Hand-over note, after the visit to the integrator

They set up pilot cells and demonstrations in their customers' buildings. For that they want a walking humanoid robot: two legs, two arms with five-finger hands, and a head, delivered with a round stand to show it on. They write the programs and change the hands for tools of their own. Expect 30 a year.

What they need:

- 29 body axes, as their motion software addresses, not counting the fingers.
- 3 kg in each hand, anywhere within reach. Reach from shoulder to tool face: at least 650 mm.
- It walks on level, dry indoor floors, and stands on one leg for as long as a program asks.
- 80 kg at most, without the stand.
- It passes a doorway 800 mm wide and 2,000 mm high with its arms hanging. On its stand it is no taller than 2,000 mm either. The stand is at most 700 mm across.
- 48 V on board, and 2 hours on one charge. One person changes the battery on site with hand keys, and takes off no more than one cover.
- Each wrist ends in a face to ISO 9409-1-31.5-4-M5, which their tools fit.
- No cable outside the body, where it could catch on a fixture.
- A hoist can lift it with all covers on. They hang it up while they try new programs.
- An emergency stop within reach of a person behind it. When it trips, the robot must keep its stance, and no arm may sink.

Cost: 90,000 euros ex works, with bought parts. Their customer compares it with two robot arms on a cart.

On our side: we build robot arms, with a machine shop of our own. There is no money for tooling above 5,000 euros for any one part, and two fitters do all the assembly.

## Design

**One leg carries everything**

The hardest line in the brief is standing on one leg without a time limit. The target is 80 kg, but drives, frames, battery and hands add up to about 95 kg, so I size the joints for that: 95 × 9.81 = 932 N.

First I share out the 29 axes. Six-axis arms and a three-axis waist would also give 29, but then the waist must hold the upper body against tipping, and an elbow can't move aside while its hand stays put. I take seven axes in each arm, six in each leg, one in the waist and two in the neck.

The hip's width follows from its drives. The two hip pitch drives lie end to end across the pelvis, and each needs 114 mm from output face to plug clamp. Their faces come to 116 mm from the middle, and the hip's centre lies 61 mm further out, at 177 mm. On one leg the hip roll therefore holds up to 932 × 0.177 = 165 N m, all the time.

**One drive, made 27 times**

Planetary gears would be cheaper, but 100 to 1 takes several stages, whose play adds up from hip to sole. I choose strain wave gears with frameless motors, in one hollow cartridge design of five sizes and two variants. This is where the cost target decides most: all 27 share two sizes of board, rear bearing and encoder, and the fitters learn one build. In each size the motor outlasts the gear's rating. Size 20, for instance, gives 0.75 × 120 × 0.8 = 72 N m against 52 rated.

The hip roll doesn't fit the plain series. The size 32 at 80 to 1 is rated 145 N m, below the 165, and its 134 mm flange is wider than the 116 mm hip barrel. So I put a size 32 gear at 120 to 1, rated 178 N m, in front of an 85 mm motor that gives 2.4 × 120 × 0.8 = 230 N m. Six long M5 screws through the gear hold it by friction: 6 × 10 kN × 0.15 × 0.05 m = 450 N m, against a peak of 360. The same 165 N m tilts the hip yaw drive's output bearing, so that drive gets a larger one, good for 730 N m at rest.

The knee is a plain size 32. Its 145 N m carry the robot on one leg while the knee is up to 155 mm off the line of load. Its peak of 360 N m covers 386 mm. With the sole flat, the ankle's 48° bring the knee 286 mm ahead of the ankle, and the heel ends 90 mm behind it, so a standing robot with empty hands never needs more than 376. With 3 kg in each hand the peak ends at 360 / 991 N = 363 mm, and the controller must stop the bend there.

**The foot between two bearings**

Push rods from drives in the calf would make the foot lighter, but they add rod joints and need the room of the shank's beam. I put both ankle drives at the ankle: size 25 for pitch, size 20 for roll. On the edge of the 136 mm sole the roll drive holds 932 × 0.068 = 63 N m, or 95 N m in a step of 1.5 g, against a peak of 113. Its rating of 52 lasts while the pressure stays within 55 mm of the sole's middle. On the toe, 186 mm ahead, the pitch drive holds 173 N m against a peak of 204. Its rating of 87 lasts to 93 mm ahead.

The roll drive's bearing sits 140 mm ahead of the ankle. Alone it would be tilted by 932 × 0.14 = 130 N m, so a 6004 ball bearing on a trunnion behind the ankle carries the heel.

Between the foot bracket and the force sensor, the sensor's thin lead would cross about 90 mm of open space. A printed tunnel on the foot bridge encloses it. It is 14.5 mm high, and stays clear of the ankle at its full roll.

**Arms that stay slim**

With 3 kg at the knuckles of a level, stretched arm, the load gives 3 × 9.81 × 0.904 = 27 N m at the shoulder. The arm itself, about 12 kg centred some 0.32 m out, gives 38 more. That makes 65 N m, against 52 rated and 113 peak in a size 20. A size 25 would hold it for good, but its flange is 106 mm where the shoulder is 96 wide, and gear, bearing and motor weigh 0.57 kg more, four times over. As the mass is already above target, I keep the size 20 and leave longer holds to its brake.

Each wrist carries a force sensor and then the ISO flange. The hands are bought. Each comes off its adapter with four M4 screws from the side, and then the adapter with four M5.

**Frames, covers and the 5,000 euro line**

Casting patterns and dies don't pay at 30 a year, so the load-bearing links are milled from solid: 7075 in pelvis and legs, 6061 in arms, torso and ankle housings. Pockets get wide corner radii, so that stout cutters reach their floors. The torso is two 6 mm side plates, four cross plates and three braces. A welded box would warp and need its drive seats machined afterwards. Each cross plate is set at each end by a round pin and a diamond pin, which lets the holes' distance vary a little.

Moulds for the larger covers would break the tooling limit. Thermoformed shells are cheap, but their screw posts must be glued in. I have the covers printed in PA12 powder, mostly with walls of 2 to 2.5 mm and with posts in one piece, and painted.

**Power through the joints**

No limb axis turns more than 170° either way, so slip rings would buy nothing. Two loose cores and a signal pair run down each limb through tubes in the drives, 8 mm wide inside in the small ones and 15 in the large, and twist there. The waist's tube takes those of both legs. A screwed clamp grips them at each drive board that they plug into, so no twist reaches the pins there.

The battery holds 48 V × 20 Ah = 960 Wh, which allows 480 W on average for 2 hours. It slides out backward above the lower shelf.

The stop button sits on the back, 1.4 m above the floor. It tells the computers at once, so that both feet come down, and after 1 s two contactors in series cut the drives. Spring brakes then close on the motor shafts: 1.3 × 120 = 156 N m at the shoulder, 2.4 × 120 = 288 at the hip roll. A robot on one bent leg asks up to the drive's peak of 360 N m of its knee, where the hip's brake would slip at 2.4 × 80 = 192. So the knee has a wider one, 90 mm across, and its 5 × 80 = 400 N m should hold at any bend.

**Building and reaching it**

Each drive is built on the bench from its output bearing back to its board. The shaft's front end is out of reach by the time the rear bearing goes on, so that bearing slides on and is bonded. Waist and pelvis come first, then each leg outward from the hip, the torso frame, the head, and each arm outward from the shoulder. Most boards are plugged before their drive is pushed home; the others are plugged under their caps. The foot's force sensor is plugged, and its lead covered, while the foot still stands ahead of the ankle; the slack folds into the foot bracket's channel.

**Check against the brief**

The stop test, with loaded hands, the buyer's answer on mass and the sum of the costs hold up the robot's release.

Axes: met, 29. Reach: met, 768 mm to the tool face. Doorway: met, 682 mm wide with hanging arms and 1,788 high. On the stand: met, 1,816 mm high, and the stand is 610 across. Tool face: met. Cables: met. The foot force sensor's lead has its tunnel on the foot bridge. The others run inside, except that beside the discs at knee and ankle the leads show for up to 13 mm, in gaps below the covers' faces.

Payload: met for short holds only. At full stretch the shoulder is above its rating, and so is wrist bend, with 13 N m against 10. Forearm turn meets the same 13 when the hand is bent square to a level forearm. The controller hands longer holds to the spring brakes: 156 N m at the shoulder, 0.6 × 100 = 60 at wrist and forearm. The mean load of repeated moves has to be worked out; if it passes the ratings, shoulder, forearm and wrist need larger drives. The bought hands' grip on 3 kg is to be tested, with and without current.

Mass: missed, about 95 kg against 80, and about 113 with the stand. Nothing cheap takes off 15 kg, so we must ask the buyer whether 95 will do.

One leg: met by its sum in an upright stance with empty, hanging arms, at 165 N m against 178, as long as knee and sole stay within the limits above. As the mass is an estimate, the robot must be weighed to confirm it. It isn't met in every pose: the hip roll's rating ends when the centre of mass is 191 mm inside the hip, 3 kg in the far hand alone ask 165 + 29.4 × 0.462 = 179 N m of it, and a straight free leg held out level asks about 94 N m of a hip pitch drive rated 87. There the controller closes the hip's brake, and balance on the ankle alone is to be tested. Walking is to be tested. In a 1.5 g step the controller keeps the pressure within 145 mm ahead of the ankle. With both hands loaded, all these distances shrink by 6%.

Two hours: to be tested, as it depends on the mean draw. Battery change: met, with one shell and two stops off, eight screws in all.

Hoist: met, by two M8 sockets that come up through the roof. Their eyes to DIN 580 carry 140 kg each upright, against 95 in all. It takes a spreader bar longer than the 310 mm between them, as slings that run together would press on the head, and upright ones would touch it when it nods and turns. Emergency stop: met for the arms, and for a robot that stands evenly on both feet. On one bent leg the knee's brake holds as well by its sum, but its 5 N m are scaled up from the smaller brakes, so its hold at 360 N m is to be tested. Whether a raised foot comes down within the 1 s is to be tested too. Until both are proved, the robot may lift a foot only when hung from the hoist; if 1 s is too short, the relay's delay is set longer. The neck has no brakes, so the head may nod. A dropped load can hurt, so the hands are a type whose fingers lock without current, perhaps at a higher price.

Cost: not costed. Quotes and shop hours must be added up against the 90,000 euros before release. The shared drive parts, the printed covers and the pieces that serve both sides work toward it. Tooling: met, as no part of ours needs a mould, pattern or die. Two fitters: not shown. 30 robots a year mean 810 drives, so the hours per drive must be worked out.

Some weak spots stay. At 50° of ankle pitch the heel post would clear the shank by only 0.2 mm, so the controller stops at 48°. The drive boards have no guard against reversed supply beyond their keyed plugs. Pins can still be clicked into the wrong places, so each plug's polarity must be measured before it goes on. As the boards are round, we order them in a carrier panel. The reach of the legs' signal leads to the power board is to be tried on the first robot. Our machine shop deburrs several milled pieces by hand before coating.

design.py (build123d, millimetres) builds the pieces and their assembly, and ends with product, the parts list, where each made piece names the folder of its shop programs. Part 1 of 5:

FILE: design.py
"""K-1 biped: 29 body axes, 27 of them on cartridge strain wave drives, two five-finger hands, and its display plate."""

import math
from functools import cache

from build123d import *


# ---------------------------------------------------------------- skeleton
PLATE_D, PLATE_T, PLATE_TOP, PLATE_Y = 610, 6, 28, -70
PLINTH_D, PLINTH_HOLE = 602, 160
HIP_X, HIP_DROP, THIGH, SHANK, ANKLE_HEIGHT = 177, 82, 364, 385, 115
LEG_LEAN = 1  # both legs lean inward by this angle
HIP_Z = PLATE_TOP + ANKLE_HEIGHT + (HIP_DROP + THIGH + SHANK) * math.cos(math.radians(LEG_LEAN))
WAIST_RISE = 126  # hip axis to the waist's output face, which is the origin of all torso pieces
SHOULDER_X, SHOULDER_RISE, ELBOW_OFFSET = 285, 437, 12
NECK_Y, NECK_RISE, NECK_LENGTH = -20, 512, 76
SIDES = {"right": -1, "left": 1}

POSE = {"right": {"shoulder roll": 17, "arm turn": -4, "elbow": 18, "wrist turn": 12, "thumb swing": 80, "thumb": 12, "index": 14, "middle": 40, "ring": 52, "little": 60},
        "left": {"shoulder roll": 17.5, "arm turn": -10, "elbow": 11, "forearm turn": -8, "wrist bend": 5, "thumb swing": 12, "thumb": 42, "index": 26, "middle": 22, "ring": 18, "little": 10}}
RANGE = {"shoulder pitch": (-170, 170), "shoulder roll": (-15, 150), "arm turn": (-170, 170), "elbow": (0, 135), "forearm turn": (-170, 170), "wrist bend": (-100, 100), "wrist turn": (-170, 170),
         "hip pitch": (-90, 90), "hip roll": (-20, 40), "hip yaw": (-40, 40), "knee": (0, 135), "ankle pitch": (-48, 48), "ankle roll": (-25, 25),
         "waist": (-60, 60), "neck yaw": (-80, 80), "neck pitch": (-30, 30),
         "thumb swing": (0, 90), "thumb": (0, 45), "index": (0, 85), "middle": (0, 85), "ring": (0, 85), "little": (0, 85)}
for stance in POSE.values():
    stance.update({"hip roll": -LEG_LEAN, "ankle roll": LEG_LEAN})

# ---------------------------------------------------------------- fits and screws
WALL, THIN_WALL, SEAM, RUNNING_GAP, LEAD_IN = 2.5, 2, 0.8, 1, 0.5
SLIP, PRESS, BOND, ROOM = 0.04, 0.02, 0.05, 0.5  # on diameter
CLEARANCE = {2.5: 2.9, 3: 3.4, 4: 4.5, 5: 5.5, 6: 6.6, 8: 9}
CAP_HEAD = {2.5: (4.5, 2), 3: (5.5, 2.5), 4: (7, 3), 5: (8.5, 4), 6: (10, 5), 8: (13, 6)}  # ISO 4762: head, key
BUTTON_HEAD = {3: (5.7, 1.65, 2), 4: (7.6, 2.2, 2.5)}  # ISO 7380: head, height, key
SUNK_HEAD = {3: (6.72, 2), 4: (8.96, 2.5), 6: (13.44, 4)}  # ISO 10642: head, key
PIN, PIN_UNDER = (4, 12), 0.06  # ISO 2338; and how far the diamond pin that is paired with it lies under size over its lands
TAPPING_PILOT, BOSS_D, BOSS_WELL, BOSS_FLOOR = 2.3, 11, 6.6, 3
MAIN_CABLE, SUPPLY_CABLE, SENSOR_CABLE, SIGNAL_LEAD = 8, 4.5, 3, 1.4
LEG_CORE, ARM_CORE = 3.2, 2.2  # single cores of 4 and 1.5 mm2 in thin ETFE


class Sizes:
    """A row of named sizes."""

    def __init__(self, **sizes):
        self.__dict__.update(sizes)


# ---------------------------------------------------------------- drives
# A drive's origin is the middle of its output face, and it lies toward -z.
DRIVE_SCREWS, PILOT_DEPTH, PILOT_HEIGHT, DOWEL_D, DOWEL_HEIGHT, CABLE_HOLE = 6, 2, 1.8, 3, 3, 12.5
DOWEL_HOLE = DOWEL_D + 0.1  # beside a pilot, a dowel only clocks
DIAMOND_LAND, DIAMOND_RELIEF = 0.2, 0.5  # a diamond dowel's lands, as a share of its diameter; and how much thinner it is across them
WIDE_HOLE = 17  # for both legs' cores at the waist, and the camera's plug in the neck
BUSH, BUSHES = Sizes(wall=0.75, length=6, proud=0.8), {CABLE_HOLE: "Cable bush", WIDE_HOLE: "Wide cable bush"}
SEAL_WIDTH, SEAL_HEIGHT, WASHER_T, AIR_GAP, DRIVE_FLAT, COLLAR = 3, 2.5, 0.6, 0.6, 0.4, 5
PILLAR_D, PILLAR_HEIGHT, BOARD_T, STACK_SCREW, STACK_GRIP = 5, 7.5, 1.6, 2.5, 25.1
DRUM_HOLES = {33: [(4.5, 25.2, 12)], 40: [(7.5, 28.8, 10)], 51: [(8.5, 39, 12)], 70: [(9.5, 57.5, 16), (8.2, 37, 12)]}  # lighten the rotor's drum, by its diameter: drill, circle, count
RING_HUB, RING_SEAT, RING_DROP = 3, 1.8, 3.3  # the encoder rings, from the brake's back
# A supply plug has pins for 48 V, return and the bus pair. Its cores leave over a ledge on either side, where the clamp squeezes them.
PLUG = Sizes(rim=1, ledge=1.9, bus_pin=0.8, bus_pitch=2.6, stagger=1.5, signal_height=1.6, signal_tail=4.5)
LIGHT_PLUG = Sizes(name="S", pins=(2.4, 2), pitch=5.4, bus_x=-6.3, x0=-7.8, x1=5.5, half=2.7, reach=4.8, height=5, core=ARM_CORE, amps=25, phase_pin=1.5, phase_amps=15, grams=2)
HEAVY_PLUG = Sizes(name="L", pins=(4, 3.6), pitch=7, bus_x=-8, x0=-9.5, x1=7, half=3.5, reach=6.4, height=6, core=LEG_CORE, amps=60, phase_pin=3, phase_amps=50, grams=4)
PLUG_CLAMP = Sizes(t=2.5, lip=1.2, play=0.2, squeeze=0.25, boss=6.6, well=4.9, overhang=1.2, air=0.3)
# A board's three half bridges lie in a C under a gap pad, and an aluminium bridge takes their heat to the drive's housing. The size 14 needs none.
HEAT = Sizes(name="Heat bridge", pad_name="Gap pad", rows=(-19.8, 14.4), middle=-13.7, pad=(-27.5, -9.5), pad_w=5.6, pad_t=3, roof=3.2, t=3, half=18, inner=72.6, outer=88, pcd=78, screws=(162, 198))
SMALL_HEAT = Sizes(pad_name="Gap pad S", rows=(-13.75, 10), middle=-9.75, pad=(-18.5, -8), pad_w=3.6, pad_t=HEAT.pad_t, roof=HEAT.roof, t=1.5, half=12, screws=(165, 195))
BRIDGES = {17: Sizes(name="Heat bridge 17", inner=50.6, outer=60.5, pcd=55.5, **vars(SMALL_HEAT)), 20: Sizes(name="Heat bridge 20", inner=56.6, outer=66.5, pcd=61.5, **vars(SMALL_HEAT)), 25: HEAT, "32 slim": HEAT,
           32: Sizes(**{**vars(HEAT), "name": "Heat bridge 32", "inner": 91.6, "outer": 107, "pcd": 97, "screws": (166, 194)})}  # the knee's stands outside a wider brake
BRAKE_PLAY = 0.2  # across the square, on which the brake's disc floats
# The rear end (ball bearings, tube, encoders, board) comes in two sizes, and its brake in four.
SMALL = Sizes(name="S", bearing="6802", journal=15, seat=24, width=5, race=17.9, stub=14, hollow=11.3, tube=10.5, shield=2.5, wall=5, dowel=3, brake_d=48, brake_t=11, disc_d=35, brake_nm=0.6, brake_grams=105,
              tail=Sizes(bearing="6700", journal=10, seat=15, width=3, race=12.6), track=33, board_d=50, board_hole=13, flat=19.5, stack_pcd=42, socket=20.5, lead=1.6, lead_pitch=4.5,
              rim=26, rim_t=1.1, bearing_grams=8, square=17, corners=21, hub_grams=7, plug=LIGHT_PLUG, spur=None, encoder_socket=(15.2, 11.6), brake_socket=(12.6, -10), sensor_socket=(7.6, 10.8))
LARGE = Sizes(name="L", bearing="6805", journal=25, seat=37, width=7, race=28.8, stub=22, hollow=19, tube=18, shield=3, wall=6, dowel=4, brake_d=71, brake_t=12, disc_d=55, brake_nm=2.4, brake_grams=250,
              tail=Sizes(bearing="6703", journal=17, seat=23, width=4, race=20), track=48, board_d=72, board_hole=18, flat=31, stack_pcd=63, socket=28, lead=3, lead_pitch=8,
              rim=40, rim_t=1.5, bearing_grams=24, square=26, corners=31, hub_grams=18, plug=HEAVY_PLUG, spur=(16, 11.5), encoder_socket=(25.5, 15.9), brake_socket=(24, -14.5))
MEDIUM = Sizes(**{**vars(SMALL), "name": "M", "brake_d": 56, "brake_nm": 1.3, "brake_grams": 150})  # the brake that holds a stretched arm and its load
HEAVY = Sizes(**{**vars(LARGE), "name": "XL", "brake_d": 90, "brake_nm": 5, "brake_grams": 400})  # the brake that holds the robot on one bent knee; its torque follows from the others' by the cube of the diameter


class Drive(Sizes):
    """The sizes of a cartridge drive, and the levels along its axis that follow from them."""
    mounts, ties, keys, tie_m, tie_pad = range(0, 360, 360 // DRIVE_SCREWS), (30, 210), (90,), 2.5, 0.5  # the angles of the flange's screws, tie screws and dowel

    def __init__(self, **sizes):
        self.sizes, self.core, self.name, self.gear_d, self.carrier_t, self.cup_room = sizes, self, sizes["size"], sizes["d"], sizes["flange_t"], sizes["face"] + 3
        super().__init__(**sizes)
        self.stepped, self.bridge = self.gear_d > self.d, BRIDGES.get(self.name, BRIDGES.get(self.size))
        self.z_flange = -(self.mount_m + 2)
        self.z_gear = -(self.ring_t + self.cup)
        self.z_can = self.z_gear - self.rear.shield if self.stepped else self.z_flange - self.carrier_t
        self.z_seat = self.z_can - self.flange_t
        self.z_winding = self.z_gear - self.rear.width - 2
        self.z_stack = self.z_winding - (self.winding - self.stack) / 2
        self.z_wall = self.z_winding - self.winding - 1
        self.z_end = self.z_wall - self.rear.wall
        self.z_brake = self.z_end - self.rear.brake_t
        self.z_board = self.z_brake - PILLAR_HEIGHT - BOARD_T
        self.z_room = self.z_board - self.rear.plug.height - PLUG_CLAMP.t - PLUG_CLAMP.air
        self.z_front = self.z_gear - 1 - WASHER_T - self.rear.width  # the back of the front ball bearing
        self.lead_r = (self.d / 2 - self.rim + self.stator_bore / 2 + 1.3) / 2

    def variant(self, **changes):
        return Drive(**{**self.sizes, **changes})


# rated and peak are the gear's torques; at 80% efficiency each motor gives more than rated all day.
DRIVES = {
    14: Drive(size=14, rear=SMALL, brake=SMALL, d=50, can=55, flange=69, flange_t=3, mount_pcd=62, mount_m=3, mount_l=12, tie_l=6, face=35, ring_t=8, pilot=20, out_pcd=28, out_m=3, out_l=10,
              spline_t=6, gear_pcd=44, gear_n=6, gear_m=3, gear_l=16, cup=24.5, pitch_d=35.6, boss=23, boss_t=3, boss_pcd=17, boss_n=8, boss_m=3, boss_l=8,
              stack=8, winding=16, stator_bore=35, rotor_bore=26, rim=1.6, motor_nm=0.25, rpm=5000, amps=3.4, ratio=100, rated=10, peak=36, speed=180, gear_grams=90, bearing_grams=150, motor_grams=115),
    17: Drive(size=17, rear=SMALL, brake=SMALL, d=60, can=65, flange=79, flange_t=3, mount_pcd=72, mount_m=3, mount_l=12, tie_l=6, face=44, ring_t=9, pilot=26, out_pcd=36, out_m=4, out_l=12,
              spline_t=6.5, gear_pcd=54, gear_n=12, gear_m=3, gear_l=16, cup=28, pitch_d=43.2, boss=27.2, boss_t=3, boss_pcd=20, boss_n=6, boss_m=5, boss_l=8,
              stack=10, winding=19, stator_bore=43, rotor_bore=33, rim=1.8, motor_nm=0.5, rpm=4000, amps=5.5, ratio=100, rated=31, peak=70, speed=200, gear_grams=150, bearing_grams=230, motor_grams=192),
    20: Drive(size=20, rear=SMALL, brake=MEDIUM, d=70, can=75, flange=89, flange_t=3, mount_pcd=82, mount_m=3, mount_l=12, tie_l=6, face=52, ring_t=10, pilot=28, out_pcd=40, out_m=5, out_l=12,
              spline_t=7.5, gear_pcd=62, gear_n=12, gear_m=3, gear_l=16, cup=29, pitch_d=50.8, boss=32, boss_t=3.5, boss_pcd=24, boss_n=8, boss_m=5, boss_l=10,
              stack=10, winding=20, stator_bore=51, rotor_bore=40, rim=2, motor_nm=0.75, rpm=3500, amps=7.2, ratio=120, rated=52, peak=113, speed=175, gear_grams=270, bearing_grams=330, motor_grams=264),
    25: Drive(size=25, rear=LARGE, brake=LARGE, d=85, can=90, flange=106, flange_t=4, mount_pcd=98, mount_m=4, mount_l=16, tie_l=8, face=64, ring_t=12, pilot=38, out_pcd=52, out_m=6, out_l=16,
              spline_t=10, gear_pcd=75, gear_n=12, gear_m=4, gear_l=20, cup=32, pitch_d=63.5, boss=40, boss_t=4, boss_pcd=30, boss_n=8, boss_m=6, boss_l=12,
              stack=13, winding=24, stator_bore=63, rotor_bore=51, rim=2.2, motor_nm=1.4, rpm=4400, amps=17, ratio=100, rated=87, peak=204, speed=260, gear_grams=420, bearing_grams=560, motor_grams=453),
    32: Drive(size=32, rear=LARGE, brake=HEAVY, d=110, can=115, flange=134, flange_t=4, mount_pcd=125, mount_m=5, mount_l=16, tie_l=8, face=84, ring_t=14, pilot=50, out_pcd=68, out_m=8, out_l=16,
              spline_t=14, gear_pcd=100, gear_n=12, gear_m=5, gear_l=25, cup=38, pitch_d=81.3, boss=52, boss_t=6, boss_pcd=40, boss_n=8, boss_m=8, boss_l=16,
              stack=15, winding=27, stator_bore=83, rotor_bore=70, rim=2.5, motor_nm=2.6, rpm=3000, amps=21, ratio=80, rated=145, peak=360, speed=225, gear_grams=890, bearing_grams=1050, motor_grams=770),
}
# On one leg the hip holds about 165 N m. The roll drive has a size 32 gear on a long, narrow motor, and is screwed through its gear, so that it fits the barrel.
DRIVES["32 slim"] = DRIVES[32].variant(name="32 slim", brake=LARGE, gear_d=110, d=85, can=90, flange=110, flange_t=8, mount_pcd=100, mount_l=65, mounts=(-30, 0, 30, 150, 180, 210), keys=(15, 195),
                                       ties=(60, 90, 120, 240, 270, 300), tie_m=5, tie_l=55, tie_pad=0, face=80, out_pcd=66, cup_room=86,
                                       stack=23, winding=34, stator_bore=63, rotor_bore=51, rim=2.2, motor_nm=2.4, amps=20, ratio=120, rated=178, speed=150, bearing_grams=900, motor_grams=652)
# The same moment tilts the yaw drive's output bearing, which is a heavy one (22 kN, 730 N m at rest) in front of a size 20's gear and motor.
DRIVES["20 heavy"] = DRIVES[20].variant(name="20 heavy", core=DRIVES[20], flange=93, carrier_t=9, flange_t=4, mount_pcd=84, mount_m=4, mount_l=20, tie_l=12, keys=(150,),
                                        face=64, ring_t=15, pilot=38, out_pcd=52, out_m=6, out_l=16, cup_room=55, bearing_grams=620)

# ---------------------------------------------------------------- arms
# Rows of a sculpted link: z, x0, x1, y0, y1, radius of the front corners, radius of the back corners. +x is outward on the left side.
# A housing holds a bend drive across its top (output face at y = out, cap at the front) and a turn drive in its tube (output face at z = -length).
SHOULDER = Sizes(bend=DRIVES[20], turn=DRIVES[17], out=32, front=-51, length=143, tube=98, cap_d=90, swing=105, ear=46, way=(0, -4), way_d=46, hollow=63, lane=-28.5, lobes=(54, 17, -17.5), crook=None,
                 rows=[(0, -48, 48, -52, 49, 3, 16), (-15, -48, 48, -52, 49, 5, 19), (-30, -48, 48, -52, 49, 12, 26), (-50, -48, 48, -52, 49, 25, 37), (-80, -49, 49, -51, 49, 42, 47), (-112, -49, 49, -49, 49, 49, 49), (-132, -49, 49, -49, 49, 49, 49)])
ELBOW = Sizes(bend=DRIVES[17], turn=DRIVES[14], out=35, front=-45, length=174, tube=82, cap_d=80, swing=None, way=(5, -4), way_d=40, hollow=116, lane=None, lobes=None, crook=Sizes(d=69, x=2.5, z=-94, flat=-14, end=-47),
              rows=[(0, -43, 43, -46, 34, 3, 1), (-10, -42, 43, -46, 34, 3, 1), (-20, -39, 43, -46, 34, 4, 2), (-30, -33, 43, -46, 34, 6, 4), (-40, -25, 43, -46, 34, 11, 9), (-50, -19, 42, -46, 34, 17, 15), (-58, -18, 42, -45, 34, 22, 20),
                    (-72, -24, 42, -44, 36, 29, 28), (-88, -34, 41, -42, 39, 36, 36), (-116, -41, 41, -41, 41, 41, 41), (-163, -41, 41, -41, 41, 41, 41)])
WRIST = Sizes(bend=DRIVES[14], turn=DRIVES[14], out=27, front=-44, length=138, tube=76, cap_d=70, swing=100, ear=41, way=(0, -9), way_d=34, hollow=54, lane=None, lobes=None, crook=None,
              rows=[(0, -37, 37, -45, 38, 2, 11), (-12, -37, 37, -45, 38, 4, 14), (-25, -37, 37, -45, 38, 11, 21), (-40, -37, 37, -45, 38, 21, 30), (-65, -38, 38, -41, 38, 33, 37), (-95, -38, 38, -38, 38, 38, 38), (-127, -38, 38, -38, 38, 38, 38)])
# A link starts on a turn drive's output face and ends in an ear behind the next housing, on the bend axis at z = -length.
SHOULDER_LINK = Sizes(turn=DRIVES[20], holds=SHOULDER, length=100, offset=0, well=50, hollow=(70, -35), way=(0, 72),
                      rows=[(0, -45, 45, -45, 46, 45, 45), (-12, -45, 45, -45, 46, 45, 45), (-45, -46, 46, -44, 46, 44, 31), (-75, -46, 46, -40, 46, 42, 14), (-100, -46, 46, -40, 46, 42, 9)])
UPPER_ARM = Sizes(turn=DRIVES[17], holds=ELBOW, length=201, offset=ELBOW_OFFSET, way=(14, 82),
                  rows=[(0, -49, 49, -49, 49, 49, 49), (-20, -49, 49, -49, 49, 49, 49), (-42, -40, 51, -48, 49, 44, 44), (-80, -19, 54, -46, 49, 33, 30), (-120, -4, 56, -45, 49, 24, 16), (-139, -1, 56, -45, 49, 20, 11),
                        (-151, -4, 56, -45, 49, 18, 9), (-161, -10, 55, -45, 49, 16, 8), (-171, -18, 55, -45, 49, 15, 8), (-181, -25, 54, -45, 49, 15, 8), (-191, -29, 54, -45, 49, 15, 8), (-201, -30, 54, -45, 49, 15, 8)])
FOREARM = Sizes(turn=DRIVES[14], holds=WRIST, length=72, offset=0, well=44, hollow=(62, -22), way=(0, 53),
                rows=[(0, -41, 41, -41, 41, 41, 41), (-8, -41, 41, -41, 41, 41, 41), (-31, -40, 40, -42, 41, 36, 28), (-54, -38, 38, -42, 41, 34, 13), (-72, -37, 37, -42, 41, 34, 8)])
UPPER_ARM_POCKETS = (5, 7, 9, 11, 13, 15)  # the sections at which the pocket inside steps in
UPPER_ARM_BORES, UPPER_ARM_BORE_D, UPPER_ARM_BORE_END = [(20, 15), (20, -15)], 34, -146
HUB_D, HUB_LENGTH, HUB_SCREW_Z, HUB_SCREW_SUNK = 88, 18, -11, 0.3
EAR_T, LID_T, CHANNEL, GROOVE_W, GROOVE_DEPTH, WAY_D, LANE_D, LANE_END = 5, 2.5, 11, 11, 5.5, 20, 22, -40
CAP_WALL, CAP_FOOT, SECTION_STEP, METAL_WALL, LIP = 2, 3, 7, 3, 8.5
WRIST_SENSOR = Sizes(d=76, t=18, pcd=60, pilot=40)
TOOL_FLANGE = Sizes(d=72, t=22, pcd=31.5, m=5, pilot=20, dowel=5, well=(34, -7), holes=(9.5, 54))  # ISO 9409-1-31.5-4-M5
ADAPTER = Sizes(d=72, t=32, floor=7, socket=52, screw_z=-20)

# ---------------------------------------------------------------- hands (the left one: palm toward -x, thumb toward -y)
PALM_ROWS = [(-5, -26, 26, -27, 27, 26, 26), (-18, -21, 22, -24, 24, 20, 20), (-45, -22, 30, -37, 37, 17, 17), (-72, -16, 34, -42, 42, 13, 13), (-94, -6, 32, -42, 42, 9, 9)]
KNUCKLE, KNUCKLE_D, KNUCKLE_PIN, FINGER_PITCH, FINGER_W, FINGER_CROOK = (16, -104), 18, 5, 20, 17, 38
FINGERS = {"index": "Finger", "middle": "Long finger", "ring": "Finger", "little": "Short finger"}
PHALANGES = {"Long finger": (48, 42), "Finger": (45, 39), "Short finger": (38, 32)}
THUMB_ROOT, THUMB_REACH, THUMB_BONES, THUMB_SPREAD = (-24, -26, -48), 19, (46, 36), 62

# ---------------------------------------------------------------- legs
PELVIS = Sizes(ring=110, neck_x=52, neck_y=42, arch=39, arch_top=26, arch_r=30, wall=4, floor=54, floor_r=25, hatch=29, hatch_top=60, top=12, collar=(62, 46), cover_screw=(37.5, 64))
PELVIS_ROWS = [(108, -84, 84, -72, 72, 12, 12), (65, -83, 83, -78, 78, 12, 12), (22, -78, 78, -79, 79, 12, 12), (-35, -69, 69, -70, 70, 12, 12), (-72, -59, 59, -54, 54, 12, 12), (-84, -53, 53, -42, 42, 12, 12)]
PELVIS_BLEND = 8
HIP = Sizes(pitch=DRIVES[25], roll=DRIVES["32 slim"], d=116, out=68, front=-69, nose=10, nose_wall=5, pad=61, pad_h=70, pad_front=-42, wall=5.5, well=15.5, thin=4.7, groove=22, groove_end=-46, window=64, hatch=68, cap_d=77, cap_h=7, plug_d=73)
YOKE = Sizes(d=100, t=21, ear=98, ear_t=18, neck=70, flats=78, brim=5)
ANKLE = Sizes(bend=DRIVES[25], turn=DRIVES[20], out=47, front=-51, length=147, tube=92, cap_d=106, swing=None, way=(0, -2), way_d=50, hollow=60, lane=-28.5, lobes=(54, 21, -25.5), crook=None,
              rows=[(0, -56, 56, -52, 46, 3, 1), (-18, -55, 55, -52, 46, 4, 2), (-38, -50, 50, -52, 46, 11, 8), (-58, -47, 47, -52, 46, 26, 24), (-85, -46, 46, -48, 46, 42, 42), (-112, -46, 46, -46, 46, 46, 46), (-136, -46, 46, -46, 46, 46, 46)])
KNEE = Sizes(drive=DRIVES[32], out=52, ring=136, sleeve=127, rim=12, cap_d=126, clear=140)
THIGH_FRAME = Sizes(socket=93, socket_end=-108, half=37, way=12, web=3, flange=3.5, edge=[(46.5, -108), (46.5, -218), (13, -310)], bays=[(-112, -156), (-160, -212), (-216, -292)], screws=(-23.5, -158, -214), saddle=1, top_thread=6.6)
THIGH_ROWS = [(-2, -50, 50, -50, 50, 50, 50), (-20, -52, 52, -51, 51, 48, 48), (-60, -58, 58, -57, 56, 34, 36), (-105, -61, 61, -62, 60, 20, 24), (-195, -61, 61, -66, 60, 15, 22), (-250, -62, 62, -69, 43, 13, 18),
              (-300, -64, 64, -72, 24, 11, 12), (-363, -67, 67, -75, 18, 9, 10)]
STRIPE = Sizes(width=56, top=-110, bottom=-330, rise=4, bevel=5)
SHANK_FRAME = Sizes(ear_t=16, neck_t=12, land=0.5, plate=9.5, inner=5, flange=3.5, web=2.5, rib=6, ankle_ear=112, knee_room=77, ankle_room=67.5, root=16, blend=20, rake=40, relief=(8, 21, 170),
                    toe=49, gusset=(-30, -88), cheek=29, ramp=28, back=[(9, -40), (42, -140), (40, -350)], front=[(64, -20), (42, -140), (40, -350)],
                    bays=[(-42, -133), (-139, -189), (-195, -290)], screws=(-136, -192))
DISC = Sizes(height=6, edge=4, rim=7, dish=1.2)
SHANK_ROWS = [(-1, -67, 67, -75, 18, 9, 3), (-64, -68, 68, -73, 24, 9, 3), (-165, -69, 69, -70, 65, 11, 20), (-218, -67, 67, -68, 66, 11, 20), (-292, -63, 63, -44, 54, 6, 14), (-378, -63, 63, -44, 44, 6, 6)]
SHANK_ARCH, SHANK_POST = -222, (10, 28, 20)
CALF_ARCH = Sizes(half=34, top=-315)  # for the heel post
FOOT = Sizes(width=136, toe=-186, heel=90, sole=4, plate=14, bevel=3, skin=3.5, pocket=8, sensor_y=-48, sensor_d=76, sensor_t=15, inner_pcd=34, outer_pcd=62, head_room=8.5,
             base_t=12, base_w=90, waist=60, head=92, neck=76, upright=15, lid=5, screws=(-28, 28), pins=(-15, 15), grip=5.5)
FOOT_POCKETS = [(2.5, 62, -180, -92), (2.5, 53, -4, 83), (41, 62.5, -88, -8)]  # under the sole
LEAD_COVER = Sizes(half=8, height=14.5, screws=[(12, -122), (-12, -84)])  # on the foot bridge
HEEL = Sizes(bearing="6004", journal=20, seat=42, width=12, race=27, pad=56.5, shoulder=25, y=58, ledge=65, back=72.5, d=52, foot=40, screws=(-11, 11))  # the ankle roll's second pivot

# ---------------------------------------------------------------- torso (z from the waist's output face)
TORSO_ROWS = [(6, 174, -108, 116), (12, 180, -115, 123), (128, 184, -166, 152), (358, 184, -166, 152), (513, 182, -128, 92), (520, 177, -120, 84)]  # z, half width, front, back
TORSO_CORNERS, CREASES, BACK_SEAM = (12, 22), (128, 358), 282
SIDE_VENTS = Sizes(y=-117, width=4, spans=[(88, 120), (136, 196)])
BREAST = Sizes(half=57, top=474, waist=168, flare=(78, 128), low=52, step=4, fall=9, dish=(80, 448), dish_depth=4)
WINDOW = Sizes(length=142, height=36, t=2, chest_y=-139, chest_z=89)
CAMERA = Sizes(length=124, height=29, depth=26, screws=95)
FRAME_X, FRAME_T = 168, 6
SIDE_OUTLINE = [(-88, 14, 4), (98, 14, 4), (122, 128, 30), (122, 358, 30), (62, 512, 4), (-88, 512, 4), (-118, 358, 30), (-118, 128, 30)]
SIDE_WINDOWS = [((34, -68, 76), (136, -81, 103)), ((152, -100, 104), (296, -100, 104)), ((316, -90, -6), (384, -90, -6)), ((316, 6, 90), (384, 6, 90))]  # sill and head: z, front, back
BASE = Sizes(z=14, t=10, y0=-88, y1=112, screws=(-70, 5, 80), pins=(-50, 60))
SHELF = Sizes(levels=(140, 300), t=8, bar=10, y0=-100, y1=112, screws=(-85, 97), pins=(-70, 82))
BEAM = Sizes(z=502, t=10, y0=SHELF.y0, y1=56, screws=(-66, 42), pins=(-20, 20), eyes=[(-155, 0), (155, 0)])
LIFT = Sizes(d=16, flange=22, flange_t=3, top=18.5, m=8)  # takes a lifting eye DIN 580 M8
BRACE = Sizes(length=300, width=16, t=4, starts=(150, 127, 110))
COMB = Sizes(cables=[SENSOR_CABLE] * 9 + [2 * ARM_CORE] * 2, pitch=6.5, lane=12, ear=5, screws=(-42, 42))
# In a fall of 25 g the battery pushes with 1320 N on two stops, whose ears then bear 64 MPa. The pads are squeezed by a third.
STOP = Sizes(places=(-72, 72), width=40, height=16, ear=5, floor=6, screws=(-12, 12), nose=24, pad=3, squeezed=2)
SHELL_SCREWS = {"belly": [(-78, 50), (-88, 108)], "middle": [(-106, 170), (-106, 330)], "chest": [(-100, 385), (-74, 480)], "upper back": [(110, 325), (58, 478)], "lower back": [(90, 50), (110, 250)]}
BATTERY = Sizes(length=270, width=160, height=128, y=(SHELF.y0 + SHELF.y1) / 2, strap=88, strap_t=2, foot=22, window=(230, 52, 10), pads=(105, 35),
                sockets={"main": (-115, 30, 40, 20), "charge": (-84, 60, 18, 12), "switch": (-104, 100, 12, 8)}, proud=10)  # x, z, width, height
COMPUTER = Sizes(length=120, width=110, height=56, ear=10, x=80)
POWER_BOARD = Sizes(length=90, width=180, at=(108, 12), holes=[(0, 9), *[(x, y) for x in (-40, 40) for y in (-85, 85)]], stand=8,
                    inlets=[(-30, 52), (-30, 72)], bus=(-18, -84), peg_d=3, pegs=(1.5, 6.2), pegged=("right arm", "left arm", "waist"),
                    heights={"chopper": 28, "neck": 8, "right arm": 16, "left arm": 16, "waist": 16, "right leg": 28, "left leg": 28},
                    outlets={limb: (30, y) for limb, y in (("chopper", -66), ("neck", -45), ("right arm", -26), ("left arm", -5), ("waist", 16), ("right leg", 39), ("left leg", 66))})
CONTACTORS = [Sizes(length=44, width=44, height=58, ear=9, at=(x, -54), turn=90) for x in (-135, -86)]
CONVERTER = Sizes(length=74, width=60, height=28, ear=9, at=(-108, 40), turn=0)
INERTIAL = Sizes(length=36, width=30, height=16, ear=8, at=(0, 76), turn=0)
RESISTOR = Sizes(length=100, width=30, height=28, ear=9, at=(0, -72), turn=0)
RELAY = Sizes(length=68, width=22.5, height=50, ear=9, at=(-108, -9), turn=0)
FUSES = Sizes(length=68, width=30, height=32, ear=9, at=(-108, 92), turn=0)
UNITS = [*[("Contactor", unit) for unit in CONTACTORS], ("Converter", CONVERTER), ("Inertial unit", INERTIAL), ("Braking resistor", RESISTOR), ("Safety relay", RELAY), ("Fuse block", FUSES)]
FAN = Sizes(size=60, t=15, holes=50, hole=4.3, hub=29, x=80, z=318)
STOP_BUTTON, POWER_BUTTON, CHARGE_SOCKET, INLET_Z = (0, 326), (136, 338), (136, 304), 190
STOP_BUTTON_DEPTH = 42
SWITCH = Sizes(barrel=16, head=18, head_h=2, cap=12, travel=2.5, thread=15, depth=26, tab=7, tabs=(-4, 0, 4), panel=2)

# ---------------------------------------------------------------- neck and head
SERVO = Sizes(d=52, length=36, nose=10, out_d=34, case_pcd=45, out_pcd=26, bore=14, collar=1.5, plate=6)
NECK = Sizes(width=114, depth=84, barrel=96, bottom=10, top=28, foot=46, deck=(12, 22), out=32, screws=(-14, 14))
HEAD_ROWS = [(-60, 141, 5), (-55, 146, 0), (-25, 146, 0), (30, 124, 0), (52, 108, 1), (58, 100, 6)]  # y, half span, inset
HEAD = Sizes(stem=63, chin=-3, throat=44, cheek=74, top=128, split=-30, eyes=95, bar=(58, 70), bar_half=14, jaw=6, screws=(-18, 18), face_screws=[(-88, 101), (88, 101)], visor=(224, 44))


# ================================================================ features
CUT, CENTRE = Mode.SUBTRACT, [(0, 0)]


def facing(way, x=0, y=0, z=0, turn=0):
    """A work plane at x, y, z that looks along "+x" ... "-z". Upright ones have their y upward, unless they are turned."""
    normal, across = {"+x": ((1, 0, 0), (0, 1, 0)), "-x": ((-1, 0, 0), (0, -1, 0)), "+y": ((0, 1, 0), (-1, 0, 0)),
                      "-y": ((0, -1, 0), (1, 0, 0)), "+z": ((0, 0, 1), (1, 0, 0)), "-z": ((0, 0, -1), (-1, 0, 0))}[way]
    return Plane((x, y, z), [round(v, 9) for v in Vector(across).rotate(Axis((0, 0, 0), normal), turn)], normal)


def on_circle(pcd, angles):
    return [(pcd / 2 * math.cos(math.radians(a)), pcd / 2 * math.sin(math.radians(a))) for a in angles]


def circle_of(pcd, count=DRIVE_SCREWS, start=0):
    return on_circle(pcd, [start + k * 360 / count for k in range(count)])


def radial(d, z, count, start=0):
    """Work planes round a cylinder, looking outward."""
    return [Plane((x, y, z), (0, 0, 1), (x, y, 0)) for x, y in circle_of(d, count, start)]


def outline(corners):
    """A sketch through corners (x, y) or (x, y, radius)."""
    with BuildSketch() as sketch:
        with BuildLine():
            Polyline(*[c[:2] for c in corners], close=True)
        make_face()
        for x, y, *radius in corners:
            if radius and radius[0] > 0:
                fillet(sketch.vertices().sort_by_distance((x, y, 0))[0], radius[0])
    return sketch.sketch


def both_sides(half):
    """The corners of a symmetric outline from those on its +x side."""
    return [*half, *[(-x, *rest) for x, *rest in reversed(half)]]


def teardrop(a, big, b, small):
    """A sketch round two circles, given by centre and radius."""
    a, b = Vector(a), Vector(b)
    along = (b - a).normalized()
    spread = math.degrees(math.acos((big - small) / (b - a).length))
    left, right = along.rotate(Axis.Z, spread), along.rotate(Axis.Z, -spread)
    with BuildSketch() as sketch:
        with BuildLine():
            ThreePointArc(a + left * big, a - along * big, a + right * big)
            Line(a + right * big, b + right * small)
            ThreePointArc(b + right * small, b + along * small, b + left * small)
            Line(b + left * small, a + left * big)
        make_face()
    return sketch.sketch


def oblong(length, height, x=0, y=0):
    reach = (length - height) / 2
    return teardrop((x - reach, y), height / 2, (x + reach, y), height / 2)


def keyhole(head, neck, end):
    """A round head, and a neck along y."""
    with BuildSketch() as sketch:
        Circle(head / 2)
        Rectangle(neck, end, align=(Align.CENTER, Align.MIN))
        fillet([v for v in sketch.vertices() if 1 < v.Y < end - 1], 20)
    return sketch.sketch


def prism(sketch, z0, z1, on=Plane.XY, mode=Mode.ADD):
    return extrude(on.offset(z0) * sketch, z1 - z0, dir=on.z_dir, mode=mode)


def disc(d, z0, z1, on=Plane.XY, at=CENTRE, mode=Mode.ADD):
    with BuildSketch() as sketch:
        with Locations(*at):
            Circle(d / 2)
    return prism(sketch.sketch, z0, z1, on, mode)


def bore(d, z0, z1, on=Plane.XY, at=CENTRE):
    disc(d, z0, z1, on, at, CUT)


def relieve(*hollows):
    """Undercuts in bores, each a plane, a diameter, two levels, and its middles if they lie off the bore's."""
    for on, d, z0, z1, *middles in hollows:
        for middle in middles or CENTRE:
            bore(d, z0, z1, on, [middle])


def block(x0, x1, y0, y1, z0, z1, r=0, on=Plane.XY, mode=Mode.ADD):
    return prism(outline([(x0, y0, r), (x1, y0, r), (x1, y1, r), (x0, y1, r)]), z0, z1, on, mode)


def turned(profile, on=Plane.XY, mode=Mode.ADD):
    """Revolves corners (diameter, z) or (diameter, z, radius) about the plane's normal."""
    half = outline([(d / 2, *rest) for d, *rest in profile])
    return revolve(Plane(on.origin, on.x_dir, -on.y_dir) * half, Axis(on.origin, on.z_dir), mode=mode)


def shifted(on, x, y, z=0):
    return Plane(on.from_local_coords((x, y, z)), on.x_dir, on.z_dir)


def section(z, x0, x1, y0, y1, front, back):
    """One row of a sculpted body. A round one keeps four narrow lands, so that all rows have the same edges."""
    most = min(x1 - x0, y1 - y0) / 2 - 0.2
    front, back = min(front, most), min(back, most)
    with BuildSketch(Plane.XY.offset(z)) as sketch:
        with BuildLine():
            arcs = [CenterArc(centre, r, 90 * k, 90) for k, (centre, r) in enumerate((((x1 - back, y1 - back), back), ((x0 + back, y1 - back), back), ((x0 + front, y0 + front), front), ((x1 - front, y0 + front), front)))]
            for arc, following in zip(arcs, arcs[1:] + arcs[:1]):
                Line(arc @ 1, following @ 0)
        make_face()
    return sketch.sketch


def even(rows, step):
    """Rows at even steps, on curves that pass through the given ones and never overshoot them."""
    spans = [abs(b[0] - a[0]) for a, b in zip(rows, rows[1:])]
    rates = [[(v - u) / h for u, v in zip(a, b)] for a, b, h in zip(rows, rows[1:], spans)]
    slopes = [rates[0], *([2 * p * q / (p + q) if p * q > 0 else 0 for p, q in zip(a, b)] for a, b in zip(rates, rates[1:])), rates[-1]]
    count, out = round(sum(spans) / step), []
    for i in range(count + 1):
        s, k = i * sum(spans) / count, 0
        while k < len(spans) - 1 and s > spans[k]:
            s, k = s - spans[k], k + 1
        t, h = s / spans[k], spans[k]
        out.append([(1 + 2 * t) * (1 - t) ** 2 * a + t * (1 - t) ** 2 * h * p + t * t * (3 - 2 * t) * b + t * t * (t - 1) * h * q for a, b, p, q in zip(rows[k], rows[k + 1], slopes[k], slopes[k + 1])])
    return out


def sculpt(rows, step=SECTION_STEP, mode=Mode.ADD):
    """Lofts rows: flowing, or in facets if there is no step."""
    return loft([section(*row) for row in (even(rows, step) if step else rows)], ruled=not step, mode=mode)


def inset(rows, wall, top=1, bottom=1):
    """The rows of the room inside a wall. It runs past the top and the bottom row by the given lengths."""
    ends = {0: top, len(rows) - 1: -bottom}
    return [(z + ends.get(k, 0), x0 + wall, x1 - wall, y0 + wall, y1 - wall, max(front - wall, 1), max(back - wall, 1)) for k, (z, x0, x1, y0, y1, front, back) in enumerate(rows)]


def barrel_end(row, up):
    """Closes a sculpted body with a half barrel about y."""
    z, x0, x1, y0, y1, front, back = row
    middle = (x0 + x1) / 2
    half = outline([(middle, y0), (x1, y0, front), (x1, y1, back), (middle, y1)])
    revolve(Plane.XY.offset(z) * half, Axis((middle, 0, z), (0, -up, 0)), 180)


def keep(x0=-999, x1=999, y0=-999, y1=999, z0=-999, z1=999):
    block(x0, x1, y0, y1, z0, z1, mode=Mode.INTERSECT)


def tapped(m, engaged, on, at):
    """Blind threads under a face, for screws that enter by the engaged length."""
    bore(m, -(engaged + 0.75 * m), 0, on, at)


def dowel_holes(d, depth, on, at, fit=PRESS):
    """Blind reamed holes under a face. The drill goes deeper than the reamer."""
    bore(d + fit, -depth, 0, on, at)
    bore(d - 0.3, -depth - 3, 0, on, at)


def drive_seat(s, on, end):
    """Where a drive is mounted: the bore that centres its can, down to end, a lead-in, and the threads and the dowel hole for its flange."""
    d = s.can + ROOM
    turned([(0, s.z_seat), (d + 2 * LEAD_IN, s.z_seat), (d, s.z_seat - LEAD_IN), (d, end), (0, end)], on, CUT)
    tapped(s.mount_m, s.mount_l - s.z_flange + s.z_seat, on.offset(s.z_seat), on_circle(s.mount_pcd, s.mounts))
    dowel_holes(s.rear.dowel, DOWEL_HEIGHT + 1, on.offset(s.z_seat), on_circle(s.mount_pcd, s.keys))


def spigot(d, height=PILOT_HEIGHT):
    """The corners of a centring spigot on z = 0, from its tip to its root."""
    return [(d - SLIP - 2 * LEAD_IN, height), (d - SLIP, height - LEAD_IN), (d - SLIP, 0)]


def output_holes(s, on, plate):
    bore(CLEARANCE[s.out_m], 0, plate, on, circle_of(s.out_pcd))
    bore(DOWEL_HOLE, 0, plate, on, [(0, -s.out_pcd / 2)])


def output_seat(s, on, plate, hole=CABLE_HOLE):
    """Where a link lies on a drive's output face: spigot, screw holes, dowel hole and cable hole."""
    turned([(0, -PILOT_HEIGHT), *[(d, -z) for d, z in spigot(s.pilot)], (0, 0)], on)
    output_holes(s, on, plate)
    bore(hole, -PILOT_HEIGHT, plate, on)


def screw_room(s):
    """The diameter of the recess that takes the heads of a drive's output screws."""
    return s.out_pcd + CAP_HEAD[s.out_m][0] + 4


def countersinks(on, at, depth, m=3, sunk=0):
    head = SUNK_HEAD[m][0] + 2 * sunk
    for x, y in at:
        turned([(0, 2), (head, 2), (head, 0), (CLEARANCE[m], (CLEARANCE[m] - head) / 2), (CLEARANCE[m], -depth), (0, -depth)], shifted(on, x, y), CUT)


def bosses(on, at, within, d=BOSS_D, length=120):
    """Posts from a face of the frame out to a cover's wall."""
    with BuildPart() as posts:
        disc(d, 0, length, on, at)
        add(within, mode=Mode.INTERSECT)
    add(posts.part)


def screw_wells(on, at, length=120, sunk=0):
    bore(CLEARANCE[3], -sunk, BOSS_FLOOR, on, at)
    bore(BOSS_WELL, BOSS_FLOOR, length, on, at)


def solid_of(rows, step):
    with BuildPart() as body:
        sculpt(rows, step)
    return body.part


def other_hand(part):
    with BuildPart() as mirrored:
        add(mirror(part, Plane.YZ, mode=Mode.PRIVATE))
    return mirrored.part


# ================================================================ screws
def make_screw(name):
    """A standard screw by its name. Its origin is the middle of the face that bears on the work."""
    standard, size = name.split()
    m, length = map(float, size.lstrip("M").split("x"))
    with BuildPart() as screw:
        if standard == "ISO4762":
            (head, key), top = CAP_HEAD[m], m
            turned([(0, -length), (m, -length), (m, 0), (head, 0), (head, top), (0, top)])
        elif standard == "ISO7380":
            head, top, key = BUTTON_HEAD[m]
            turned([(0, -length), (m, -length), (m, 0), (head, 0), (head, top / 4), (head / 2, top), (0, top)])
        elif standard == "ISO10642":
            (head, key), top = SUNK_HEAD[m], 0
            turned([(0, -length), (m, -length), (m, (m - head) / 2), (head, 0), (0, 0)])
        else:
            top, key = 2.4, 2
            turned([(0, -length), (0.6, -length), (m, 0.8 * m - length), (m, 0), (5.5, 0), (5.5, top), (0, top)])
        with BuildSketch(Plane.XY.offset(top)):
            RegularPolygon(key / 2, 6, major_radius=False)
        extrude(amount=-0.4 * m, mode=CUT)
    return screw.part


def make_dowel(d, length):
    with BuildPart() as dowel:
        disc(d, 0, length)
        chamfer(dowel.edges().filter_by(GeomType.CIRCLE), d / 10)
    return dowel.part


def make_diamond_pin(d, length):
    """A round shank that is pressed in, and a head whose flanks stand back along x"""
    with BuildPart() as pin:
        disc(d, 0, length / 2)
        prism(diamond(d, PIN_UNDER), length / 2, length)
        add(make_dowel(d, length), mode=Mode.INTERSECT)
    return pin.part


# ================================================================ the cartridge drive
# A turned piece's profile is (outside, inside), each as corners (diameter, z) from +z to -z.
def lathe_body(profile):
    outside, inside = profile
    turned([*outside, *reversed(inside)])


def drive_housing_profile(s):
    top, shoulder, seat, collar = s.z_can, s.z_stack - s.stack, s.d + BOND, s.can + ROOM - 2 * SLIP
    r, ledge, edge = s.rear, s.z_end + s.rear.rim_t, 0.3
    cavity = max(s.d - 2 * s.rim + 1, s.bridge.pcd + STACK_SCREW + ROOM if s.bridge else 0)  # the heat bridge's threads run out in it
    return ([(s.flange, top), (s.flange, s.z_seat), (collar, s.z_seat), (collar, s.z_seat - COLLAR), (s.can, s.z_seat - COLLAR - 1), (s.can, s.z_end + LEAD_IN), (s.can - 2 * LEAD_IN, s.z_end)],
            [(seat + 2 * LEAD_IN, top), (seat, top - LEAD_IN), (seat, shoulder), (cavity, shoulder), (cavity, s.z_wall),
             (r.seat, s.z_wall), (r.seat, ledge + edge), (r.seat + 2 * edge, ledge), (r.rim + ROOM, ledge), (r.rim + ROOM, s.z_end)])


def gear_dowels(s):
    return circle_of(s.gear_pcd, 2, 180 / s.gear_n)


def motor_leads(s):
    return [(s.lead_r, k * s.rear.lead_pitch) for k in (-1, 0, 1)]


def motor_pins(rear):
    """The middle one stands back, so that the plug goes on one way only."""
    return [(rear.flat - rear.lead - 1 - PLUG.stagger * (k == 0), k * rear.lead_pitch) for k in (-1, 0, 1)]


def supply_ports(rear):
    """The supply plugs on a board: for the cable through the tube, for the one past the can, and for a small drive's spur."""
    return {"tube": (rear.plug, 0, -rear.socket), "can": (rear.plug, 0, rear.socket), **({"spur": (LIGHT_PLUG, *rear.spur)} if rear.spur else {})}


def stack_screws(rear):
    return circle_of(rear.stack_pcd, 3, 60)


def clamp_screws(rear):
    """The two of the board's screws that lie beside the supply plugs."""
    return stack_screws(rear)[::2]


def brake_screws(rear):
    return circle_of(rear.stack_pcd, 2, 90)


def bridge_screws(s):
    return on_circle(s.bridge.pcd, s.bridge.screws) if s.bridge else []


def make_drive_housing(s):
    """The motor can: one bore centres it on the gear and holds the stator, a collar centres it in its seat, and the brake clamps the rear bearing's flange into the end wall."""
    with BuildPart() as housing:
        lathe_body(drive_housing_profile(s))
        for d, angles in ((CLEARANCE[s.mount_m], s.mounts), (s.tie_m, s.ties), (s.rear.dowel + PRESS, s.keys)):
            bore(d, s.z_seat, s.z_can, at=on_circle(s.mount_pcd, angles))
        bore(STACK_SCREW, s.z_end, s.z_wall, at=stack_screws(s.rear) + brake_screws(s.rear) + bridge_screws(s))
        bore(s.rear.lead + 0.6, s.z_end, s.z_wall, at=motor_leads(s))
    return housing.part


def bearing_shield_profile(s):
    top, r, d = s.z_gear, s.rear, s.d - SLIP
    end, back = s.z_front, top - r.shield - PILOT_HEIGHT * s.stepped
    rim = [(s.gear_d, top), (s.gear_d, s.z_can), (d, s.z_can)] if s.stepped else [(d, top)]
    return ([*rim, (d, back + LEAD_IN / 2), (d - LEAD_IN, back), (r.seat + 5, back), (r.seat + 5, end)],
            [(r.seat - 3, top), (r.seat - 3, top - 1), (r.seat + SLIP / 2, top - 1), (r.seat + SLIP / 2, end + LEAD_IN), (r.seat + 2 * LEAD_IN, end)])


def make_bearing_shield(s):
    """Keeps the gear's grease from the motor. The front ball bearing floats in it, against a wave washer."""
    with BuildPart() as shield:
        lathe_body(bearing_shield_profile(s))
        bore(CLEARANCE[s.gear_m], s.z_gear - s.rear.shield, s.z_gear, at=circle_of(s.gear_pcd, s.gear_n))
        bore(s.rear.dowel + PRESS, s.z_gear - s.rear.shield, s.z_gear, at=gear_dowels(s))
    return shield.part


def rotor_shaft_profile(s):
    r, edge = s.rear, 0.3
    top, end = s.z_gear + s.spline_t, s.z_brake - 1.5
    front, back = s.z_front, s.z_end + r.width
    magnets, tail = s.z_stack + 2, s.z_stack - s.stack - 2
    ring, stub, journal, collar, drum = r.stub - 1 - BOND, r.stub - BOND, r.journal + PRESS / 2, r.journal + 2.5, s.rotor_bore - BOND
    rear_journal = r.journal - SLIP  # the front bearing is pressed on; the rear one and the encoder ring slide on, and are bonded
    return ([(stub - 2 * edge, top), (stub, top - edge), (stub, s.z_gear + 0.5), (journal, s.z_gear), (journal, front), (collar, front), (collar, magnets + 1.2),
             (drum + 3, magnets + 1.2), (drum + 3, magnets), (drum, magnets), (drum, tail + LEAD_IN), (drum - 2 * LEAD_IN, tail), (collar, tail), (collar, back), (rear_journal, back),
             (rear_journal, s.z_end + 0.5), (stub, s.z_end), (stub, s.z_brake + RING_HUB), (ring, s.z_brake + RING_HUB), (ring, end + edge), (ring - 2 * edge, end)],
            [(r.hollow, top), (r.hollow, end)])


def shaft_flats(s):
    """The flats that drive wave generator and brake hub: their distance from the axis, and the level at which each ends."""
    return (s.rear.stub - BOND) / 2 - DRIVE_FLAT, s.z_gear + 0.5, s.z_end


def hub_bore(rear, z0, z1):
    with BuildSketch() as hole:
        Circle(rear.stub / 2)
        with Locations((rear.stub - DRIVE_FLAT, 0)):
            Rectangle(rear.stub, rear.stub, mode=CUT)
    prism(hole.sketch, z0, z1, mode=CUT)

def make_rotor_shaft(s):
    (flat, front, back), d = shaft_flats(s), s.rear.stub
    with BuildPart() as shaft:
        lathe_body(rotor_shaft_profile(s))
        block(flat, d, -d, d, front, 0, mode=CUT)
        block(flat, d, -d, d, s.z_board, back, mode=CUT)
        for d, pcd, count in DRUM_HOLES.get(s.rotor_bore, ()):
            bore(d, s.z_wall, s.z_winding, at=circle_of(pcd, count))
    return shaft.part


def cable_tube_profile(s):
    r, edge = s.rear, 0.3
    top, back, end = -PILOT_DEPTH - 0.5, s.z_brake - RING_SEAT, s.z_brake - RING_DROP - r.tail.width
    journal, tail, way = r.tail.journal + PRESS, r.tail.journal - SLIP, r.tail.journal - 2  # output encoder ring and tail bearing slide on, and are bonded
    return ([(journal - 2 * edge, top), (journal, top - edge), (journal, -s.ring_t), (r.tube, -s.ring_t), (r.tube, back), (tail, back), (tail, end + edge), (tail - 2 * edge, end)],
            [(way + 2 * edge, top), (way, top - edge), (way, end + edge), (way + 2 * edge, end)])


def make_cable_tube(s):
    """Guards the cable from the rotor, and brings the output's angle back to its encoder. It is pressed to a shoulder in the output ring, and its tail runs in a ball bearing."""
    with BuildPart() as tube:
        lathe_body(cable_tube_profile(s))
    return tube.part


def make_tube_seal(rear):
    """A V-ring that is stretched over the tube. Its lip presses on the wave generator, and keeps the grease from brake and encoders."""
    d, squeeze = rear.tube, 0.4
    with BuildPart() as seal:
        turned([(d - squeeze, 4.5), (d + 4.5, 4.5), (d + 6, 1.8), (d + 2.5, 1.8), (d + 6.5, 0.4), (d + 6.5, -squeeze), (d + 5.5, -squeeze), (d - squeeze, 1.5)])
    return seal.part


def make_output_ring(s):
    """The crossed roller bearing's inner ring, with its dowel."""
    mid, hole = -(s.ring_t + 3.5) / 2, s.rear.tail.journal
    with BuildPart() as ring:
        turned([(s.pilot, 0), (s.face, 0), (s.face, mid + 2), (s.face + 4, mid), (s.face, mid - 2), (s.face, -s.ring_t), (hole, -s.ring_t), (hole, -PILOT_DEPTH), (s.pilot, -PILOT_DEPTH)])
        bore(s.out_m, 0.5 - s.ring_t, 0, at=circle_of(s.out_pcd))
        bore(s.boss_m, -s.ring_t, -PILOT_DEPTH - 0.3, at=circle_of(s.boss_pcd, s.boss_n))
        disc(DOWEL_D, 0, DOWEL_HEIGHT, at=[(0, -s.out_pcd / 2)])
    return ring.part


def diamond(d, under=SLIP):
    """A diamond dowel's section: two lands that bear along y, and flanks that stand back along x."""
    r, land = (d - under) / 2, DIAMOND_LAND * d / 2
    edge, waist = math.sqrt(r * r - land * land), (d - DIAMOND_RELIEF) / 2
    with BuildSketch() as pin:
        with BuildLine():
            for side in (-1, 1):
                ThreePointArc((-land, side * edge), (0, side * r), (land, side * edge))
                Polyline((side * land, -edge), (side * waist, 0), (side * land, edge))
        make_face()
    return pin.sketch


def diamond_dowels(d, z0, z1, at):
    """Dowels that only clock. Their flanks stand back toward the axis and away from it, so that their holes may stray that way."""
    for x, y in at:
        prism(diamond(d), z0, z1, Plane((x, y, 0), (x, y, 0), (0, 0, 1)))


def make_flange_ring(s):
    """The crossed roller bearing's outer ring, in a carrier that reaches down to the circular spline. A round and a diamond dowel centre spline and shield on it, and a diamond dowel clocks the drive in its seat."""
    mid, low, race, gland = -(s.ring_t + 3.5) / 2, s.z_gear + s.spline_t, s.face + 0.1, s.face + 2 * SEAL_WIDTH
    flange = [(s.gear_d, s.z_flange)] if s.stepped else [(s.flange - 0.4, s.z_flange), (s.flange - 0.4, s.z_can), (s.gear_d, s.z_can)]
    with BuildPart() as ring:
        turned([(gland, -1), (s.can, -1), (s.can, s.z_flange), *flange, (s.gear_d, low), (s.cup_room, low),
                (s.cup_room, -s.ring_t - 0.5), (race, -s.ring_t - 0.5), (race, mid - 2), (race + 4, mid), (race, mid + 2), (race, -1 - SEAL_HEIGHT), (gland, -1 - SEAL_HEIGHT)])
        if not s.stepped:
            disc(2 * s.tie_m, s.z_flange, s.z_flange + s.tie_pad, at=on_circle(s.mount_pcd, s.ties))
            bore(s.gear_m, low, low + 10, at=circle_of(s.gear_pcd, s.gear_n))
        for m, angles in ((s.mount_m, s.mounts), (s.tie_m, s.ties)):
            bore(CLEARANCE[m], s.z_seat, 0, at=on_circle(s.mount_pcd, angles))
        disc(s.rear.dowel, s.z_gear - s.rear.shield, low, at=gear_dowels(s)[:1])
        diamond_dowels(s.rear.dowel, s.z_gear - s.rear.shield, low, gear_dowels(s)[1:])
        diamond_dowels(s.rear.dowel, s.z_seat - DOWEL_HEIGHT, s.z_can, on_circle(s.mount_pcd, s.keys))
    return ring.part


def make_lip_seal(s):
    with BuildPart() as seal:
        turned([(s.face, -1), (s.face + 2 * SEAL_WIDTH, -1), (s.face + 2 * SEAL_WIDTH, -1 - SEAL_HEIGHT), (s.face + SEAL_WIDTH, -1 - SEAL_HEIGHT), (s.face, -1.6)])
    return seal.part


def make_circular_spline(s):
    with BuildPart() as ring:
        disc(s.gear_d, s.z_gear, s.z_gear + s.spline_t)
        bore(s.pitch_d + 0.1, s.z_gear, 0)
        bore(CLEARANCE[s.gear_m], s.z_gear, 0, at=circle_of(s.gear_pcd, s.gear_n))
        bore(s.rear.dowel + PRESS / 2, s.z_gear, 0, at=gear_dowels(s))
    return ring.part


def make_flexspline(s):
    top, lip, d, hole = -s.ring_t, s.z_gear + 0.5, s.pitch_d - 0.1, s.rear.hollow
    with BuildPart() as cup:
        turned([(hole, top), (s.boss, top), (s.boss, top - 1), (d, top - 1), (d, lip), (d - 1, lip), (d - 1, top - 1.5), (s.boss, top - 1.5), (s.boss, top - s.boss_t), (hole, top - s.boss_t)])
        bore(CLEARANCE[s.boss_m], top - s.boss_t, top, at=circle_of(s.boss_pcd, s.boss_n))
    return cup.part


def make_wave_generator(s):
    low, top, d = s.z_gear + 0.5, s.z_gear + s.spline_t, s.pitch_d - 1.2
    with BuildPart() as cam:
        turned([(0, low), (0.8 * d, low), (0.8 * d, low + 2), (0.92 * d, low + 2), (0.92 * d, low), (d, low), (d, top), (0, top)])
        hub_bore(s.rear, low, top)
    return cam.part


def make_stator(s):
    outer, inner, low, end = s.d - 2 * s.rim, s.stator_bore + 2.6, s.z_stack - s.stack, s.z_winding - s.winding
    with BuildPart() as stator:  # the lamination stack between its two potted end windings
        turned([(inner, s.z_winding), (outer, s.z_winding), (outer, s.z_stack), (s.d, s.z_stack), (s.d, low), (outer, low), (outer, end), (inner, end), (inner, low), (s.stator_bore, low), (s.stator_bore, s.z_stack), (inner, s.z_stack)])
    return stator.part


def make_rotor(s):
    with BuildPart() as rotor:
        disc(s.stator_bore - 2 * AIR_GAP, s.z_stack - s.stack - 2, s.z_stack + 2)
        bore(s.rotor_bore, s.z_end, 0)
    return rotor.part


def make_ball_race(b, outer, flanged=False):
    """One ring of a deep groove bearing."""
    fit_d, land, mid = b.seat if outer else b.journal, b.race + 0.1 * outer, b.width / 2
    with BuildPart() as race:
        turned([(fit_d, 0), (land, 0), (land, mid - 1), (land - 1.4, mid - 0.6), (land - 1.4, mid + 0.6), (land, mid + 1), (land, b.width), (fit_d, b.width)])
        if flanged:
            turned([(b.seat, 0), (b.rim, 0), (b.rim, b.rim_t), (b.seat, b.rim_t)])
    return race.part


def make_preload_washer(rear):
    with BuildPart() as washer:
        disc(rear.seat - 0.4, 0, WASHER_T)
        bore(rear.seat - 4, 0, WASHER_T)
    return washer.part
